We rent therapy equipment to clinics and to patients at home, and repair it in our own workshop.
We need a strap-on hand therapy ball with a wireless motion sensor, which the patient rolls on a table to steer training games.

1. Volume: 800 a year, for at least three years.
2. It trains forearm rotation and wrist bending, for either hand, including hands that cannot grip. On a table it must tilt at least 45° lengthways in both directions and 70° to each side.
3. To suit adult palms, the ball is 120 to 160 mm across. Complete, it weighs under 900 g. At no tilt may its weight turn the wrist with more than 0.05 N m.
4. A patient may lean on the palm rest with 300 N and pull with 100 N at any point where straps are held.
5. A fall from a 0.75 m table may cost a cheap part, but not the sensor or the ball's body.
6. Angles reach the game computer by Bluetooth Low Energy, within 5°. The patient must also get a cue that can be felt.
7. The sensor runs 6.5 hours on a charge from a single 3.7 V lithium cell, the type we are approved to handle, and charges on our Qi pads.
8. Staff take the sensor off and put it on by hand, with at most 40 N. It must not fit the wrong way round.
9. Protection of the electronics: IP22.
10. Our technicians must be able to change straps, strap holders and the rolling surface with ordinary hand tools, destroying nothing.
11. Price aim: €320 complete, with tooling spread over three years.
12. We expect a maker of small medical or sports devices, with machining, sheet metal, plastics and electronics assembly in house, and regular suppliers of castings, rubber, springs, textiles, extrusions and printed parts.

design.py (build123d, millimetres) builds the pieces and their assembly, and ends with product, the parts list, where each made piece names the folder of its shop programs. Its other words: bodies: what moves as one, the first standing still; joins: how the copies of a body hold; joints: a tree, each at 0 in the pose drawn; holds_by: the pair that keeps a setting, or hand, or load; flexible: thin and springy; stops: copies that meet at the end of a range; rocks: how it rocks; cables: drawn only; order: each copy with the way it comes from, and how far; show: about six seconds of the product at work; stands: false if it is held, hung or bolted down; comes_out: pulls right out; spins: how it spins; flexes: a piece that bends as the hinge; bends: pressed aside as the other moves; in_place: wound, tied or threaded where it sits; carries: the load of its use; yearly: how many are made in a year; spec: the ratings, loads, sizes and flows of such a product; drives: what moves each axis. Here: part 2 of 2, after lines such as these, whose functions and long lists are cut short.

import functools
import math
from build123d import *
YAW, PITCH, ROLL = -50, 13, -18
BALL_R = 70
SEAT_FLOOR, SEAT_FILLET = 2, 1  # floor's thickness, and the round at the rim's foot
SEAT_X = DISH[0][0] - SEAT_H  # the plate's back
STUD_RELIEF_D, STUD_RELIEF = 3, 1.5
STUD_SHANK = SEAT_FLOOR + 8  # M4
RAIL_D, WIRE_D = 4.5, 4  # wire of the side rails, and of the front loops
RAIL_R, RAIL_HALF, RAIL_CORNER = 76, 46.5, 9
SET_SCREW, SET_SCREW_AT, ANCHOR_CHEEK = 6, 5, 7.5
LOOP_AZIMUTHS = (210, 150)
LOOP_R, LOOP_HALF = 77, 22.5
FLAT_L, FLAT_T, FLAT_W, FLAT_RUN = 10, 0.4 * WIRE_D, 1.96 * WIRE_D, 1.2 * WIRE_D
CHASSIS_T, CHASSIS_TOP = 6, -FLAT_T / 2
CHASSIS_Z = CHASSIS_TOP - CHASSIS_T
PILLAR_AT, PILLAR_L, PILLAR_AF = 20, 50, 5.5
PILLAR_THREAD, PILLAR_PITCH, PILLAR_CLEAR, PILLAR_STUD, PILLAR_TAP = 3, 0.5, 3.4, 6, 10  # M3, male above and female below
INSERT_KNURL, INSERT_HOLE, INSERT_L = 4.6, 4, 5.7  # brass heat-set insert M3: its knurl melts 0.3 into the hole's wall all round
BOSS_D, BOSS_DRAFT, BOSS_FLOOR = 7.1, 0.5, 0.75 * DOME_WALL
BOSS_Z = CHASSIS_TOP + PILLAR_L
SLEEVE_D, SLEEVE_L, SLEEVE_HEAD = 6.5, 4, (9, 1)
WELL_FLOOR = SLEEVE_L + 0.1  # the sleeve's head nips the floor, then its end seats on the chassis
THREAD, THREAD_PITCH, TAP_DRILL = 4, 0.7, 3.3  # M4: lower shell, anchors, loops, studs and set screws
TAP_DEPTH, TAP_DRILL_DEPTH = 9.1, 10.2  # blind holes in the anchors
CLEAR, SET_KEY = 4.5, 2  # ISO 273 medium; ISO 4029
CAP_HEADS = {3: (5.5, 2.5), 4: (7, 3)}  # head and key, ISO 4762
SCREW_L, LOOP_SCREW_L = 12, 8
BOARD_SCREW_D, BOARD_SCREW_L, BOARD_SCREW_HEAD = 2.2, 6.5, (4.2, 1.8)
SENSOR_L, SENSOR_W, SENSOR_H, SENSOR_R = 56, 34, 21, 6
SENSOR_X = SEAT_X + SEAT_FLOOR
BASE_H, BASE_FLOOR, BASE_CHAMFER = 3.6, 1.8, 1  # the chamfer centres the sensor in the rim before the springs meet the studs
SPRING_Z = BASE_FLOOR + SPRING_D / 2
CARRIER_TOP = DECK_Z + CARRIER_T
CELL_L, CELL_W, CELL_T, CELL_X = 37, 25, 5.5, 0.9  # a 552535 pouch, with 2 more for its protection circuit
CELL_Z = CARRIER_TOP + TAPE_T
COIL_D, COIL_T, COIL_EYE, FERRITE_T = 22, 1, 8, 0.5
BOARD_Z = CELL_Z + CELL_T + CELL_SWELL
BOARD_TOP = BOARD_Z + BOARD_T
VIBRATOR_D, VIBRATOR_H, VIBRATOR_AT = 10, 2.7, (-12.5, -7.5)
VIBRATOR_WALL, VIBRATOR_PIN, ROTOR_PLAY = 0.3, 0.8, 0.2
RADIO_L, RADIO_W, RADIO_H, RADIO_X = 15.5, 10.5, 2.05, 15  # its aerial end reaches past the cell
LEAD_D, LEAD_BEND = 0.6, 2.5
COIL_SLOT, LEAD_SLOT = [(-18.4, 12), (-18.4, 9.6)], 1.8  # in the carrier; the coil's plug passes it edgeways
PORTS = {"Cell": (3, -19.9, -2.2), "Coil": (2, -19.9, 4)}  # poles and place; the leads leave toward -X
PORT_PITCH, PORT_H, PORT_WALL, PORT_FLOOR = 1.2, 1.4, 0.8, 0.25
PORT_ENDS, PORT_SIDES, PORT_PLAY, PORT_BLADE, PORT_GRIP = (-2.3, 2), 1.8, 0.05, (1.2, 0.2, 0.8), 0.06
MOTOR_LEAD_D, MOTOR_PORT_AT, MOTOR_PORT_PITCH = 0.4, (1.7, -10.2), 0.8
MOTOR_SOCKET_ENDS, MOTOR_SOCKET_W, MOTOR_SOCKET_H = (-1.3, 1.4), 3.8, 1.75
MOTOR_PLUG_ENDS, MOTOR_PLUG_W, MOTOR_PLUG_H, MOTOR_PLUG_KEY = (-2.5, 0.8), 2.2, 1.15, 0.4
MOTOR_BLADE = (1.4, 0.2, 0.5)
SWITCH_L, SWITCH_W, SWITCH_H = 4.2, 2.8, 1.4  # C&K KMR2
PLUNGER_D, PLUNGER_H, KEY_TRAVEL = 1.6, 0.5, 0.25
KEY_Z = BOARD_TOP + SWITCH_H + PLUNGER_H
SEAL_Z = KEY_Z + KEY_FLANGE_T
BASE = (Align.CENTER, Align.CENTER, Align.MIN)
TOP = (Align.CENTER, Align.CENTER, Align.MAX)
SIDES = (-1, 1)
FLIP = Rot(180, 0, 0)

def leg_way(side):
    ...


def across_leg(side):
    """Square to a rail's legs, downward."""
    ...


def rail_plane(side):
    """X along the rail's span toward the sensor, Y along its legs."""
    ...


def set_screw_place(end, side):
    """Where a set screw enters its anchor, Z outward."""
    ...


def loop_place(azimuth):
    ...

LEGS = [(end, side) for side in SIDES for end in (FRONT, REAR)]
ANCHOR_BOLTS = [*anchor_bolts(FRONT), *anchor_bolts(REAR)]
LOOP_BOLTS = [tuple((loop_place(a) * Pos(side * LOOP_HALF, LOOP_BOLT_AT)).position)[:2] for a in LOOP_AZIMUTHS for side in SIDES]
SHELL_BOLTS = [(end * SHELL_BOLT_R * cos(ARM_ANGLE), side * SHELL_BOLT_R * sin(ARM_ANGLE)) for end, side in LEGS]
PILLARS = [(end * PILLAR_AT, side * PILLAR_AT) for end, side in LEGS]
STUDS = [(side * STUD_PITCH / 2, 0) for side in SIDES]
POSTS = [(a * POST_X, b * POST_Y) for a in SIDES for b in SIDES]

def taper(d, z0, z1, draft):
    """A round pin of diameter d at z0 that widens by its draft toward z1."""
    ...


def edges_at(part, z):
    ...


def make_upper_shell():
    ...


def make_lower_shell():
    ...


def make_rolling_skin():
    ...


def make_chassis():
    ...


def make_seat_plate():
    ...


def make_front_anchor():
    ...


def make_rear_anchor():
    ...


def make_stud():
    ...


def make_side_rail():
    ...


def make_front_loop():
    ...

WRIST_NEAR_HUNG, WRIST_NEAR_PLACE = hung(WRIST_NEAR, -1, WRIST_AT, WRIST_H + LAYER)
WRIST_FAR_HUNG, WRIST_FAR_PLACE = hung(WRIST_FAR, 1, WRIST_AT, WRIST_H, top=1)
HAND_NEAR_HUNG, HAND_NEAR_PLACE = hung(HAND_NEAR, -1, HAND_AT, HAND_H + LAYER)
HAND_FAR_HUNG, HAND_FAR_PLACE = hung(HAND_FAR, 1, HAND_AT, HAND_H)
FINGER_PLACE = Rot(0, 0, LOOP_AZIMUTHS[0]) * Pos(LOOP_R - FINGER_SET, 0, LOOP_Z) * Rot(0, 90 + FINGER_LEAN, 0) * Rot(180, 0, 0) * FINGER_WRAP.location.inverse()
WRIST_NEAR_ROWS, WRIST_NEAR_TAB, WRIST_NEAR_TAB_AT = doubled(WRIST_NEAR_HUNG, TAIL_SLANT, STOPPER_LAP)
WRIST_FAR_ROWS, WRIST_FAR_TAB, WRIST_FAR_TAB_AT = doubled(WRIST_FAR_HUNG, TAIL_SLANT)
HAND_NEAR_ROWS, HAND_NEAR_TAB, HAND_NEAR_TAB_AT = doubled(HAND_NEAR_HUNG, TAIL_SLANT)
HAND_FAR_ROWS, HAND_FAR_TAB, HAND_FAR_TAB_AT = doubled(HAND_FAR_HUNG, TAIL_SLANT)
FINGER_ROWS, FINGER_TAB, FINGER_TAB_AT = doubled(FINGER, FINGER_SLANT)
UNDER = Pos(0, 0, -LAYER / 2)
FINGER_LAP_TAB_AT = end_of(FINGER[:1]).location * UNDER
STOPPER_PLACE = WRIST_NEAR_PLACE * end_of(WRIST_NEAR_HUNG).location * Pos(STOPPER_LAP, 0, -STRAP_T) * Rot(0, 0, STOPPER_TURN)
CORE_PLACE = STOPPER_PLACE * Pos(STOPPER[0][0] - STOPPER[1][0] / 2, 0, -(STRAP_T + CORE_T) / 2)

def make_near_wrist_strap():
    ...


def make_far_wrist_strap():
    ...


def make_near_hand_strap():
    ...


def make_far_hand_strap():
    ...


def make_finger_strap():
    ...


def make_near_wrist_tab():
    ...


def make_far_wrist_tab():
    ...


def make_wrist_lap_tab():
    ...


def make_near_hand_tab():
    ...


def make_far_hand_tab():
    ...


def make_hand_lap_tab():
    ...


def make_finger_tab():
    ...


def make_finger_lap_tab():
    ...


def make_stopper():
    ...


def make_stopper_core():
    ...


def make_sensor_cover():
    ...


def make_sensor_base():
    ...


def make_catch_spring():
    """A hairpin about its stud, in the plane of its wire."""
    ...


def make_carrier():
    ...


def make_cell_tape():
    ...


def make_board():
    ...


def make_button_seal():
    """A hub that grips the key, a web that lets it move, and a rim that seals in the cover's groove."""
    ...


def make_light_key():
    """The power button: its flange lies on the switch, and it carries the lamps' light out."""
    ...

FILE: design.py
# ---------------------------------------------------------------- bought parts

def make_cap_screw(d, length):
    head, key = CAP_HEADS[d]
    with BuildPart() as part:
        Cylinder(head / 2, d, align=BASE)
        Cylinder(d / 2, length, align=TOP)
        chamfer([part.edges().sort_by(Axis.Z)[k] for k in (0, -1)], d / 10)
        with BuildSketch(Plane.XY.offset(d)):
            RegularPolygon(key / 2, 6, major_radius=False)
        extrude(amount=-0.55 * d, mode=Mode.SUBTRACT)
    return part.part


def make_pillar():
    with BuildPart() as part:
        with BuildSketch():
            RegularPolygon(PILLAR_AF / 2, 6, major_radius=False)
        extrude(amount=PILLAR_L)
        Cylinder(PILLAR_THREAD / 2, PILLAR_TAP, align=BASE, mode=Mode.SUBTRACT)
        with Locations((0, 0, PILLAR_L)):
            Cylinder(PILLAR_THREAD / 2, PILLAR_STUD, align=BASE)
        chamfer(edges_at(part, PILLAR_L + PILLAR_STUD), PILLAR_THREAD / 10)
    return part.part


def make_set_screw():
    with BuildPart() as part:
        Cylinder(THREAD / 2, SET_SCREW, align=TOP)
        chamfer(part.edges().sort_by(Axis.Z)[0], THREAD / 5)
        with BuildSketch():
            RegularPolygon(SET_KEY / 2, 6, major_radius=False)
        extrude(amount=-0.55 * THREAD, mode=Mode.SUBTRACT)
    return part.part


def make_board_screw():
    head, height = BOARD_SCREW_HEAD
    with BuildPart() as part:
        Cylinder(head / 2, height, align=BASE)
        fillet(part.edges().sort_by(Axis.Z)[-1], 0.7)
        Cylinder(BOARD_SCREW_D / 2, BOARD_SCREW_L, align=TOP)
        chamfer(part.edges().sort_by(Axis.Z)[0], 0.9)
        with BuildSketch(Plane.XY.offset(height)):
            Rectangle(2.2, 0.5)
            Rectangle(0.5, 2.2)
        extrude(amount=-1, mode=Mode.SUBTRACT)
    return part.part


def make_insert():
    with BuildPart() as part:
        add(taper(INSERT_HOLE, 0, -INSERT_L, -BOSS_DRAFT))
        Hole(PILLAR_THREAD / 2)
    return part.part


def make_sleeve():
    head, height = SLEEVE_HEAD
    with BuildPart() as part:
        Cylinder(head / 2, height, align=BASE)
        Cylinder(SLEEVE_D / 2, SLEEVE_L, align=TOP)
        Hole(CLEAR / 2)
    return part.part


def poles_across(poles, pitch=PORT_PITCH):
    return [(k - (poles - 1) / 2) * pitch for k in range(poles)]


def port_room(poles, play):
    """The plug's outline: it lies against the socket's closed end, with a key on one side."""
    length, half = PORT_ENDS[1] - PORT_ENDS[0] - PORT_WALL, (poles * PORT_PITCH + PORT_SIDES) / 2 - PORT_WALL
    with BuildPart() as part, Locations((PORT_ENDS[0], 0, PORT_FLOOR)):
        Box(length + play, 2 * (half + play), PORT_H - PORT_FLOOR, align=(Align.MIN, Align.CENTER, Align.MIN))
        with Locations((length / 2, half)):
            Box(PORT_WALL + 2 * play, PORT_WALL + 2 * play, PORT_H - PORT_FLOOR, align=BASE)
    return part.part


def make_socket(poles):
    with BuildPart() as part:
        with Locations((sum(PORT_ENDS) / 2, 0)):
            Box(PORT_ENDS[1] - PORT_ENDS[0], poles * PORT_PITCH + PORT_SIDES, PORT_H, align=BASE)
        add(port_room(poles, PORT_PLAY), mode=Mode.SUBTRACT)
        with Locations(*[(0, y, PORT_FLOOR) for y in poles_across(poles)]):
            Box(*PORT_BLADE, align=BASE)
    return part.part


def make_plug(poles):
    """Its contacts pinch the socket's blades."""
    length, thickness, height = PORT_BLADE
    with BuildPart() as part:
        add(port_room(poles, 0))
        with Locations(*[(0, y, PORT_FLOOR) for y in poles_across(poles)]):
            Box(length + 2 * PORT_PLAY, thickness - PORT_GRIP, height + PORT_PLAY, align=BASE, mode=Mode.SUBTRACT)
    return part.part


def motor_plug_room(play):
    """The plug's outline: it stops on the socket's back wall, with a key along one side."""
    back, nose = MOTOR_PLUG_ENDS
    with BuildPart() as part:
        with BuildSketch(Plane.YZ.offset(back)):
            with Locations((0, MOTOR_SOCKET_H / 2)):
                Rectangle(MOTOR_PLUG_W + 2 * play, MOTOR_PLUG_H + 2 * play)
            with Locations((MOTOR_PLUG_W / 2, (MOTOR_SOCKET_H + MOTOR_PLUG_H - MOTOR_PLUG_KEY) / 2)):
                Rectangle(2 * (MOTOR_PLUG_KEY + play), MOTOR_PLUG_KEY + 2 * play)
        extrude(amount=nose - back)
    return part.part


MOTOR_BLADES = [(MOTOR_PLUG_ENDS[1], y, MOTOR_SOCKET_H / 2) for y in poles_across(2, MOTOR_PORT_PITCH)]


def make_motor_socket():
    mouth, back = MOTOR_SOCKET_ENDS
    with BuildPart() as part:
        with Locations(((mouth + back) / 2, 0)):
            Box(back - mouth, MOTOR_SOCKET_W, MOTOR_SOCKET_H, align=BASE)
        add(motor_plug_room(PORT_PLAY), mode=Mode.SUBTRACT)
        with Locations(*MOTOR_BLADES):
            Box(*MOTOR_BLADE, align=(Align.MAX, Align.CENTER, Align.CENTER))
    return part.part


def make_motor_plug():
    """Its contacts pinch the socket's blades."""
    length, thickness, height = MOTOR_BLADE
    with BuildPart() as part:
        add(motor_plug_room(0))
        with Locations(*MOTOR_BLADES):
            Box(length + PORT_PLAY, thickness - PORT_GRIP, height + 2 * PORT_PLAY, align=(Align.MAX, Align.CENTER, Align.CENTER), mode=Mode.SUBTRACT)
    return part.part


def make_cell():
    with BuildPart() as part:
        Box(CELL_L, CELL_W, CELL_T, align=BASE)
        fillet(part.edges().filter_by(Axis.X), 1.5)
    return part.part


def make_coil():
    with BuildPart() as part:
        Cylinder(COIL_D / 2 - 0.5, COIL_T - FERRITE_T, align=BASE)
        Hole(COIL_EYE / 2)
        with Locations((0, 0, COIL_T - FERRITE_T)):
            Cylinder(COIL_D / 2, FERRITE_T, align=BASE)
    return part.part


def make_vibrator():
    with BuildPart() as part:
        Cylinder(VIBRATOR_D / 2, VIBRATOR_H, align=BASE)
        fillet(part.edges().sort_by(Axis.Z)[-1], 0.4)
        with Locations((VIBRATOR_D / 2, 0)):
            Box(2, 3.5, 1, align=BASE)
        with BuildSketch(Plane.XY.offset(VIBRATOR_WALL)):
            Circle(VIBRATOR_D / 2 - VIBRATOR_WALL)
            Circle(VIBRATOR_PIN / 2, mode=Mode.SUBTRACT)
        extrude(amount=VIBRATOR_H - 2 * VIBRATOR_WALL, mode=Mode.SUBTRACT)
    return part.part


def make_vibrator_rotor():
    """The eccentric mass."""
    with BuildPart() as part:
        with BuildSketch(Plane.XY.offset(VIBRATOR_WALL + ROTOR_PLAY)):
            Circle(VIBRATOR_D / 2 - VIBRATOR_WALL - ROTOR_PLAY)
            Rectangle(VIBRATOR_D, VIBRATOR_D, align=(Align.MIN, Align.CENTER), mode=Mode.SUBTRACT)
            Circle(1.5 * VIBRATOR_PIN)
            Circle(VIBRATOR_PIN / 2 + 0.02, mode=Mode.SUBTRACT)
        extrude(amount=VIBRATOR_H - 2 * (VIBRATOR_WALL + ROTOR_PLAY))
    return part.part


def make_radio():
    with BuildPart() as part:
        Box(RADIO_L, RADIO_W, RADIO_H, align=BASE)
    return part.part


def make_switch():
    with BuildPart() as part:
        Box(SWITCH_L, SWITCH_W, SWITCH_H, align=BASE)
        with Locations((0, 0, SWITCH_H)):
            Hole(PLUNGER_D / 2 + 0.05, PLUNGER_H + KEY_TRAVEL)
    return part.part


def make_switch_plunger():
    with BuildPart() as part:
        Cylinder(PLUNGER_D / 2, 2 * PLUNGER_H, align=TOP)
    return part.part


# ---------------------------------------------------------------- assembly

CENTRE = [0, 0, BALL_R]
HEADING = Pos(*CENTRE) * Rot(0, 0, YAW)
BALL = HEADING * Rot(0, PITCH, 0) * Rot(ROLL, 0, 0)
SENSOR = BALL * Plane.YZ.offset(SENSOR_X).location


def port_place(name):
    return SENSOR * Pos(*PORTS[name][1:], BOARD_TOP)


def point(frame, *xyz):
    return list((frame * Pos(*xyz)).position)


def way(frame, *xyz):
    return list(((frame * Pos(*xyz)).position - frame.position).normalized())


if __name__ == "__main__":
    stud, rail, loop, spring = make_stud(), make_side_rail(), make_front_loop(), make_catch_spring()
    insert, sleeve, set_screw, board_screw = make_insert(), make_sleeve(), make_set_screw(), make_board_screw()
    screw, loop_screw, pillar_screw, pillar = make_cap_screw(THREAD, SCREW_L), make_cap_screw(THREAD, LOOP_SCREW_L), make_cap_screw(PILLAR_THREAD, SCREW_L), make_pillar()
    assembly = Compound(children=[
        BALL * make_lower_shell(),  # Lower shell-1
        BALL * make_rolling_skin(),  # Rolling skin-1
        BALL * make_upper_shell(),  # Upper shell-1
        *[BALL * Pos(x, y, BOSS_Z) * FLIP * insert for x, y in PILLARS],  # Insert
        *[BALL * Pos(x, y, CHASSIS_TOP) * pillar for x, y in PILLARS],  # Pillar
        BALL * make_chassis(),  # Chassis-1
        *[BALL * Pos(x, y, CHASSIS_Z) * FLIP * pillar_screw for x, y in PILLARS],  # Pillar screw
        *[BALL * Pos(x, y, CHASSIS_Z - WELL_FLOOR) * FLIP * sleeve for x, y in SHELL_BOLTS],  # Screw sleeve
        *[BALL * Pos(x, y, CHASSIS_Z - WELL_FLOOR - SLEEVE_HEAD[1]) * FLIP * screw for x, y in SHELL_BOLTS],  # Shell screw
        BALL * make_front_anchor(),  # Front anchor-1
        BALL * make_rear_anchor(),  # Rear anchor-1
        *[BALL * Pos(x, y, CHASSIS_Z) * FLIP * screw for x, y in ANCHOR_BOLTS],  # Anchor screw
        *[BALL * rail_plane(side).location * rail for side in SIDES],  # Side rail
        *[BALL * set_screw_place(*leg).offset(RAIL_D / 2 + SET_SCREW - ANCHOR_CHEEK).location * set_screw for leg in LEGS],  # Rail screw
        *[BALL * loop_place(azimuth) * loop for azimuth in LOOP_AZIMUTHS],  # Front loop
        *[BALL * Pos(x, y, FLAT_T / 2) * loop_screw for x, y in LOOP_BOLTS],  # Loop screw
        SENSOR * Pos(0, 0, -SEAT_FLOOR) * make_seat_plate(),  # Seat plate-1
        *[SENSOR * Pos(x, y) * stud for x, y in STUDS],  # Stud
        BALL * WRIST_NEAR_PLACE * make_near_wrist_strap(),  # Near wrist strap-1
        BALL * WRIST_NEAR_PLACE * WRIST_NEAR_TAB_AT * make_near_wrist_tab(),  # Near wrist tab-1
        BALL * WRIST_NEAR_PLACE * UNDER * make_wrist_lap_tab(),  # Wrist lap tab-1
        BALL * STOPPER_PLACE * make_stopper(),  # Stopper-1
        BALL * CORE_PLACE * make_stopper_core(),  # Stopper core-1
        BALL * WRIST_FAR_PLACE * make_far_wrist_strap(),  # Far wrist strap-1
        BALL * WRIST_FAR_PLACE * WRIST_FAR_TAB_AT * make_far_wrist_tab(),  # Far wrist tab-1
        BALL * HAND_NEAR_PLACE * make_near_hand_strap(),  # Near hand strap-1
        BALL * HAND_NEAR_PLACE * HAND_NEAR_TAB_AT * make_near_hand_tab(),  # Near hand tab-1
        BALL * HAND_NEAR_PLACE * UNDER * make_hand_lap_tab(),  # Hand lap tab-1
        BALL * HAND_FAR_PLACE * make_far_hand_strap(),  # Far hand strap-1
        BALL * HAND_FAR_PLACE * HAND_FAR_TAB_AT * make_far_hand_tab(),  # Far hand tab-1
        BALL * FINGER_PLACE * make_finger_strap(),  # Finger strap-1
        BALL * FINGER_PLACE * FINGER_TAB_AT * make_finger_tab(),  # Finger tab-1
        BALL * FINGER_PLACE * FINGER_LAP_TAB_AT * make_finger_lap_tab(),  # Finger lap tab-1
        SENSOR * make_sensor_base(),  # Sensor base-1
        *[SENSOR * Pos(x, y, SPRING_Z) * spring for x, y in STUDS],  # Catch spring
        SENSOR * Pos(0, 0, BASE_FLOOR) * make_coil(),  # Charging coil-1
        SENSOR * make_carrier(),  # Carrier-1
        SENSOR * Pos(CELL_X, 0, CARRIER_TOP) * make_cell_tape(),  # Cell tape-1
        SENSOR * Pos(CELL_X, 0, CELL_Z) * make_cell(),  # Cell-1
        SENSOR * Pos(0, 0, BOARD_Z) * make_board(),  # Sensor board-1
        *[SENSOR * Pos(x, y, BOARD_TOP) * board_screw for x, y in POSTS],  # Board screw
        port_place("Cell") * make_socket(PORTS["Cell"][0]),  # Cell socket-1
        port_place("Cell") * make_plug(PORTS["Cell"][0]),  # Cell plug-1
        port_place("Coil") * make_socket(PORTS["Coil"][0]),  # Coil socket-1
        port_place("Coil") * make_plug(PORTS["Coil"][0]),  # Coil plug-1
        SENSOR * Pos(*MOTOR_PORT_AT, BOARD_TOP) * make_motor_socket(),  # Motor socket-1
        SENSOR * Pos(*MOTOR_PORT_AT, BOARD_TOP) * make_motor_plug(),  # Motor plug-1
        SENSOR * Pos(*VIBRATOR_AT, BOARD_TOP) * make_vibrator(),  # Vibration motor-1
        SENSOR * Pos(*VIBRATOR_AT, BOARD_TOP) * make_vibrator_rotor(),  # Vibration rotor-1
        SENSOR * Pos(RADIO_X, 0, BOARD_TOP) * make_radio(),  # Radio module-1
        SENSOR * Pos(0, 0, BOARD_TOP) * make_switch(),  # Power switch-1
        SENSOR * Pos(0, 0, KEY_Z) * make_switch_plunger(),  # Switch plunger-1
        SENSOR * Pos(0, 0, KEY_Z) * make_light_key(),  # Light key-1
        SENSOR * Pos(0, 0, SEAL_Z) * make_button_seal(),  # Button seal-1
        SENSOR * make_sensor_cover(),  # Sensor cover-1
    ])

UP, DOWN, OUT = way(BALL, 0, 0, 1), way(BALL, 0, 0, -1), way(SENSOR, 0, 0, 1)
IN = way(SENSOR, 0, 0, -1)
# Each strap, in the order of threading, with the hook tabs that are sewn on it
STRAPS = {"Far wrist strap": ["Far wrist tab"], "Near wrist strap": ["Near wrist tab", "Wrist lap tab"], "Far hand strap": ["Far hand tab"],
          "Near hand strap": ["Near hand tab", "Hand lap tab"], "Finger strap": ["Finger tab", "Finger lap tab"]}
TEXTILES = [*STRAPS, *[tab for tabs in STRAPS.values() for tab in tabs], "Stopper"]


def copies(name, count):
    return [f"{name}-{k + 1}" for k in range(count)]


def put(names, source, travel):
    return {"put": names, "from": source, "travel": travel}


def lead(colour, *points, d=LEAD_D):
    """A wire inside the sensor, through (place, direction) pairs."""
    return {"d": d, "finish": colour, "through": [["sensor", point(SENSOR, *at), way(SENSOR, *toward)] for at, toward in points]}


def plug_ends(name):
    """Where the leads enter a plug, from its first pole on."""
    poles, x, y = PORTS[name]
    return [(x + PORT_ENDS[0], y - across, BOARD_TOP + PORT_H / 2) for across in poles_across(poles)]


def round_the_board(x, y, z):
    """A lead's way up through the board's notch and into its plug."""
    return ((x - LEAD_BEND, y, z - LEAD_BEND), (0, 0, 1)), ((x, y, z), (1, 0, 0))


def thread(male, d, pitch, z0, z1):
    return {"male": male, "d": d, "pitch": pitch, "from": [0, 0, z0], "to": [0, 0, z1]}


CELL_END, CELL_MID = CELL_X - CELL_L / 2, CELL_Z + CELL_T / 2
COIL_MID = BASE_FLOOR + COIL_T / 2
MOTOR_LEAD_ENDS = [(MOTOR_PORT_AT[0] + MOTOR_PLUG_ENDS[0], MOTOR_PORT_AT[1] - y, BOARD_TOP + z) for _, y, z in MOTOR_BLADES]
PLUGGED = [*PORTS, "Motor"]
SENSOR_COPIES = ["Sensor base-1", *copies("Catch spring", 2), "Charging coil-1", "Carrier-1", "Cell tape-1", "Cell-1", "Sensor board-1",
                 *copies("Board screw", 4), *[f"{name} {half}-1" for name in PLUGGED for half in ("socket", "plug")], "Vibration motor-1", "Radio module-1", "Power switch-1", "Button seal-1", "Sensor cover-1"]
VIBRATOR = "coin vibration motor 1027, 3 V 70 mA, 12000 rpm"
STAINLESS = {"material": "stainless steel 316", "finish": "stainless steel"}
SWITCH = "tactile switch C&K KMR231, 3 N, 32 V 50 mA"

product = {
    "name": "Hand rehabilitation ball with wireless motion sensor",
    "yearly": 800,
    "pieces": {
        "Upper shell": {"folder": "upper_shell", "material": "PC-ABS", "finish": "#f2f3f4 plastic"},
        "Lower shell": {"folder": "lower_shell", "material": "PC-ABS", "finish": "#f2f3f4 plastic"},
        "Rolling skin": {"folder": "rolling_skin", "material": "rubber NBR", "finish": "#e08410 rubber"},
        "Seat plate": {"folder": "seat_plate", "material": "acetal (POM)", "finish": "#b4b5b0 plastic"},
        "Stud": {"folder": "stud", "material": "stainless steel 303", "finish": "stainless steel",
                 "threads": [thread(True, THREAD, THREAD_PITCH, -SEAT_FLOOR - STUD_RELIEF, -STUD_SHANK)]},
        "Front anchor": {"folder": "front_anchor", "material": "aluminium 6061-T6", "finish": "aluminium",
                         "threads": [{"male": False, "d": THREAD, "pitch": THREAD_PITCH, "from": [SEAT_X, y, z], "to": [SEAT_X - TAP_DEPTH, y, z]} for y, z in STUDS]},
        "Chassis": {"folder": "chassis", "material": "aluminium 6061-T6", "finish": "aluminium"},
        "Rear anchor": {"folder": "rear_anchor", "material": "aluminium 6061-T6", "finish": "aluminium"},
        "Side rail": {"folder": "side_rail", "material": "stainless steel 304", "finish": "polished stainless steel"},
        "Front loop": {"folder": "front_loop", "material": "stainless steel 304", "finish": "polished stainless steel"},
        **{name: {"folder": name.lower().replace(" ", "_"), "material": "fabric", "finish": "black fabric"} for name in TEXTILES},
        "Stopper core": {"folder": "stopper_core", "material": "ABS", "finish": "black plastic"},
        "Sensor cover": {"folder": "sensor_cover", "material": "PC-ABS", "finish": "#d2d0cb plastic"},
        "Sensor base": {"folder": "sensor_base", "material": "PC-ABS", "finish": "#55565a plastic"},
        "Carrier": {"folder": "carrier", "material": "PC-ABS", "finish": "#e4e0d4 plastic"},
        "Catch spring": {"folder": "catch_spring", "material": "stainless spring steel 301", "finish": "stainless steel", "flexible": True},
        "Cell tape": {"folder": "cell_tape", "material": "foam", "finish": "white foam"},
        "Sensor board": {"folder": "sensor_board", "material": "FR4", "finish": "green"},
        "Button seal": {"folder": "button_seal", "material": "silicone", "finish": "#2c3a34 rubber"},
        "Light key": {"folder": "light_key", "material": "PC", "finish": "clear green plastic"},
        "Insert": {"bought": f"heat-set insert M{PILLAR_THREAD} x {INSERT_L}, {INSERT_KNURL} over the knurl, for a {INSERT_HOLE} hole", "material": "brass C360", "finish": "brass",
                   "threads": [thread(False, PILLAR_THREAD, PILLAR_PITCH, 0, -INSERT_L)]},
        "Pillar": {"bought": f"hexagon spacer M{PILLAR_THREAD} x {PILLAR_L}, male and female, {PILLAR_AF} across flats, nylon patch", "material": "aluminium 6061-T6", "finish": "aluminium",
                   "threads": [thread(True, PILLAR_THREAD, PILLAR_PITCH, PILLAR_L, PILLAR_L + PILLAR_STUD), thread(False, PILLAR_THREAD, PILLAR_PITCH, 0, PILLAR_TAP)]},
        "Screw sleeve": {"bought": f"headed compression limiter for M{THREAD}, knurled, {SLEEVE_D} x {SLEEVE_L}", "material": "brass C360", "finish": "brass"},
        **{name: {"bought": f"ISO4762 M{d}x{length}, A4, nylon patch", **STAINLESS}
           for name, d, length in (("Shell screw", THREAD, SCREW_L), ("Anchor screw", THREAD, SCREW_L), ("Loop screw", THREAD, LOOP_SCREW_L), ("Pillar screw", PILLAR_THREAD, SCREW_L))},
        "Rail screw": {"bought": f"cup-point set screw ISO 4029 M{THREAD}x{SET_SCREW}, A4, nylon patch", **STAINLESS, "threads": [thread(True, THREAD, THREAD_PITCH, 0, -SET_SCREW)]},
        "Board screw": {"bought": f"TAPPING {BOARD_SCREW_D}x{BOARD_SCREW_L}, A4", **STAINLESS},
        **{f"{name} socket": {"bought": f"JST ACH socket BM0{poles}B-ACHSS, 2 A", "finish": "#e8e2d0 plastic", "grams": 0.04} for name, (poles, _, _) in PORTS.items()},
        **{f"{name} plug": {"bought": f"JST ACH plug ACHR-0{poles}V-S, 2 A, crimped on its leads", "finish": "white plastic", "grams": 0.03} for name, (poles, _, _) in PORTS.items()},
        "Motor socket": {"bought": "JST SUR socket SM02B-SURS-TF, 0.5 A", "finish": "#e8e2d0 plastic", "grams": 0.02},
        "Motor plug": {"bought": "JST SUR plug 02SUR-32S, 0.5 A, pressed on its AWG 32 leads", "finish": "white plastic", "grams": 0.01},
        "Cell": {"bought": "lithium-polymer cell 552535, 3.7 V 0.47 Ah, with protection circuit and 10k NTC thermistor", "finish": "aluminium", "grams": 10},
        "Charging coil": {"bought": "Qi receiver coil 22 mm, 12 uH, on ferrite sheet, with stranded leads", "material": "copper", "finish": "copper", "grams": 2.5},
        "Vibration motor": {"bought": VIBRATOR, "finish": "steel", "grams": 0.6},
        "Vibration rotor": {"bought": VIBRATOR, "finish": "brass", "grams": 0.4},
        "Radio module": {"bought": "Bluetooth Low Energy module Raytac MDBT50Q-1MV2, nRF52840, 3.3 V", "finish": "steel", "grams": 0.6},
        "Power switch": {"bought": SWITCH, "finish": "steel", "grams": 0.05},
        "Switch plunger": {"bought": SWITCH, "finish": "black plastic", "grams": 0.01},
    },
    "bodies": {"ball": ["Lower shell-1"], "sensor": SENSOR_COPIES, "button": ["Light key-1", "Switch plunger-1"], "eccentric": ["Vibration rotor-1"]},
    "joins": [
        ["Rolling skin-1", "Lower shell-1", "snap"],  # its rim over the ridge, its pegs tight in the wells
        # The inserts are pressed in hot, and their knurls melt into the bosses
        *[[insert, "Upper shell-1", "press"] for insert in copies("Insert", 4)],
        *[[sleeve, "Lower shell-1", "press"] for sleeve in copies("Screw sleeve", 4)],
        # Each strap is wound round its wire, and the hook tab on its tail closes the eye on the strap's own pile.
        # Over the hand the lap tabs of the near straps grip the far ones, and the finger strap's grips the hand strap from above and below.
        ["Near wrist strap-1", "Side rail-1", "tie"], ["Far wrist strap-1", "Side rail-2", "tie"],
        ["Near hand strap-1", "Side rail-1", "tie"], ["Far hand strap-1", "Side rail-2", "tie"], ["Finger strap-1", "Front loop-1", "tie"],
        *[[f"{tab}-1", f"{name}-1", "sew"] for name, tabs in STRAPS.items() for tab in tabs],  # box and cross stitched
        ["Stopper-1", "Near wrist strap-1", "sew"], ["Stopper core-1", "Stopper-1", "glue"],
        # The case is sealed with methacrylate adhesive on rim and tongue: 540 square mm hold 1000 N.
        ["Carrier-1", "Sensor base-1", "glue"], ["Sensor cover-1", "Sensor base-1", "glue"],
        *[[f"{name} socket-1", "Sensor board-1", "solder"] for name in PLUGGED], *[[f"{name} plug-1", f"{name} socket-1", "press"] for name in PLUGGED],
        ["Charging coil-1", "Sensor base-1", "glue"], ["Cell tape-1", "Carrier-1", "glue"], ["Cell-1", "Cell tape-1", "glue"],
        ["Vibration motor-1", "Sensor board-1", "glue"], ["Power switch-1", "Sensor board-1", "solder"], ["Radio module-1", "Sensor board-1", "solder"],
        ["Button seal-1", "Sensor cover-1", "press"], ["Light key-1", "Button seal-1", "press"],
    ],
    "joints": [
        {"name": "sensor release", "type": "slide", "on": "ball", "moves": "sensor", "at": point(SENSOR, 0, 0, 0), "axis": OUT, "range": [0, 25],
         "comes_out": True, "holds_by": ["Catch spring-1", "Stud-1"]},
        {"name": "power button", "type": "slide", "on": "sensor", "moves": "button", "at": point(SENSOR, 0, 0, SENSOR_H), "axis": IN, "range": [0, KEY_TRAVEL],
         "holds_by": ["Switch plunger-1", "Power switch-1"], "flexes": "Button seal-1"},
        {"name": "vibrator", "type": "hinge", "on": "sensor", "moves": "eccentric", "at": point(SENSOR, *VIBRATOR_AT, BOARD_TOP + VIBRATOR_H / 2), "axis": OUT},
    ],
    "drives": [{"joint": "vibrator", "by": ["Vibration motor-1", "Vibration rotor-1"], "rated": 0.00003, "peak": 0.0001, "speed": 72000}],
    "stops": [{"joint": "sensor release", "at": 0, "between": ["Sensor base-1", "Seat plate-1"]},
              {"joint": "power button", "at": 0, "between": ["Light key-1", "Button seal-1"]},
              {"joint": "power button", "at": KEY_TRAVEL, "between": ["Switch plunger-1", "Power switch-1"]}],
    "bends": [["Catch spring-1", "Stud-1"], ["Catch spring-2", "Stud-2"]],
    "rocks": {"axis": way(HEADING, 0, 1, 0), "centre": CENTRE, "range": [-73, 38]},
    "spins": {"axis": UP, "at": CENTRE},
    "stands": False,
    # Supply rails: cell 3.7 V, 0.5 A at most, charged with 0.21 A by the Qi receiver U2; 3.3 V, 0.2 A, from the regulator U3.
    # Cell (plus, thermistor, minus): three leads and a plug to J1. Charging coil: two leads and a plug to J2.
    # Vibration motor, 70 mA: two leads and a plug of 0.5 A to J3, switched by Q1 from the radio module U1, which is also the controller, with a flyback diode. No two plugs are alike.
    "cables": [
        *[lead(colour, ((CELL_END, end[1], CELL_MID), (-1, 0, 0)), *round_the_board(*end))
          for colour, end in zip(("red rubber", "white rubber", "black rubber"), plug_ends("Cell"))],
        *[lead("yellow rubber", ((-math.sqrt((COIL_D / 2) ** 2 - y0 ** 2), y0, COIL_MID), (-0.4, 1, 0)), ((x + 3, y, COIL_MID), (-1, 0, 0)), ((x, y, CARRIER_TOP), (0, 0, 1)),
               ((x - 0.6, y - 4, CELL_MID), (-0.3, -1, 0)), *round_the_board(*end))
          for y0, (x, y), end in zip((9, 7), COIL_SLOT, plug_ends("Coil"))],
        *[lead(colour, ((VIBRATOR_AT[0] + VIBRATOR_D / 2 + 1, VIBRATOR_AT[1] + dy, BOARD_TOP + 0.7), (1, 0, 0.8)), (end, (1, 0, 0)), d=MOTOR_LEAD_D)
          for colour, dy, end in zip(("red rubber", "blue rubber"), (0.6, -0.6), MOTOR_LEAD_ENDS)],
    ],

    # The ball is built in its upper shell, which lies upside down; the chassis is fitted out on the bench.
    "order": [
        {"put": ["Upper shell-1"]},
        put(copies("Insert", 4), DOWN, 50),
        put(copies("Pillar", 4), DOWN, 60),
        {"group": "chassis", "steps": [
            {"put": ["Chassis-1"]},
            put(copies("Front loop", 2), UP, 10),
            put(copies("Loop screw", 4), UP, 15),
            put(["Front anchor-1", "Rear anchor-1"], UP, 20),  # each is held home against the chassis while its screws are tightened
            put(copies("Anchor screw", 4), DOWN, 20)]},
        put(["@chassis"], DOWN, 45),
        put(copies("Pillar screw", 4), DOWN, 20),
        *[put([f"Side rail-{k + 1}"], way(BALL, *leg_way(side)), 45) for k, side in enumerate(SIDES)],
        *[put(copies("Rail screw", 4)[2 * k:2 * k + 2], way(BALL, *across_leg(side)), 50) for k, side in enumerate(SIDES)],
        {"group": "bottom", "steps": [{"put": ["Lower shell-1"]}, put(copies("Screw sleeve", 4), DOWN, 60)]},
        put(["@bottom"], DOWN, 20),
        put(copies("Shell screw", 4), DOWN, 70),
        put(["Rolling skin-1"], DOWN, 70),
        put(["Seat plate-1"], OUT, 20),
        put(copies("Stud", 2), OUT, 20),
        # Tabs and stopper are sewn on the flat strap before it is threaded
        *[{"put": [f"{piece}-1"], "in_place": "threaded"} for name, tabs in STRAPS.items() for piece in (name, *tabs)],
        {"group": "stopper", "steps": [{"put": ["Stopper-1"]}, put(["Stopper core-1"], way(BALL * STOPPER_PLACE, 0, 1, 0), 40)]},
        put(["@stopper"], way(BALL * STOPPER_PLACE, 0, 0, -1), 20),
        {"group": "board", "steps": [
            {"put": ["Sensor board-1"]},
            put([f"{name} socket-1" for name in PLUGGED], OUT, 10),
            put(["Radio module-1"], OUT, 10),
            put(["Power switch-1", "Switch plunger-1"], OUT, 10),
            put(["Motor plug-1"], way(SENSOR, -1, 0, 0), 3),
            put(["Vibration motor-1", "Vibration rotor-1"], OUT, 10)]},
        {"group": "key", "steps": [{"put": ["Button seal-1"]}, put(["Light key-1"], IN, 10)]},
        {"group": "cover", "steps": [{"put": ["Sensor cover-1"]}, put(["@key"], IN, 25)]},
        {"group": "sensor", "steps": [
            {"put": ["Sensor base-1"]},
            put([*copies("Catch spring", 2), "Charging coil-1"], OUT, 10),
            put(["Carrier-1"], OUT, 10),
            put(["Cell tape-1"], OUT, 15),
            put(["Cell-1"], OUT, 15),
            put(["@board"], OUT, 10),
            put(copies("Board screw", 4), OUT, 15),
            put(["Coil plug-1"], OUT, 5),
            put(["Cell plug-1"], OUT, 5),
            put(["@cover"], OUT, 25)]},
        put(["@sensor"], OUT, 25),
    ],
    "show": [{"move": {"sensor release": 25}, "seconds": 0.3}, {"move": {"sensor release": 0}, "seconds": 0.4},
             {"move": {"power button": KEY_TRAVEL}, "seconds": 0.1},
             {"move": {"power button": 0, "vibrator": 1440}, "light": True, "seconds": 0.2, "steady": True},
             {"move": {"rock": 30}, "seconds": 0.6}, {"move": {"rock": -55}, "seconds": 1}, {"move": {"rock": 0}, "seconds": 0.6},
             {"move": {"spin": -40}, "seconds": 0.4}, {"move": {"spin": 90}, "seconds": 0.8},
             {"move": {"rock": 30}, "seconds": 0.5}, {"move": {"rock": -45}, "seconds": 0.8}, {"move": {"rock": 0, "spin": 0}, "seconds": 0.7}],
    "carries": [{"on": ["Upper shell-1"], "newtons": 300}],
    "spec": {"grams": 800, "volts": 3.7, "ip": 22, "run_hours": 6.5,
             "loads": [*[{"on": name, "newtons": 100, "way": UP, "at": point(BALL * rail_plane(side).location, 0, RAIL_R, 0)} for name, side in zip(copies("Side rail", 2), SIDES)],
                       *[{"on": name, "newtons": 100, "way": UP, "at": point(BALL * loop_place(azimuth), 0, LOOP_R, 0)} for name, azimuth in zip(copies("Front loop", 2), LOOP_AZIMUTHS)]]},
}
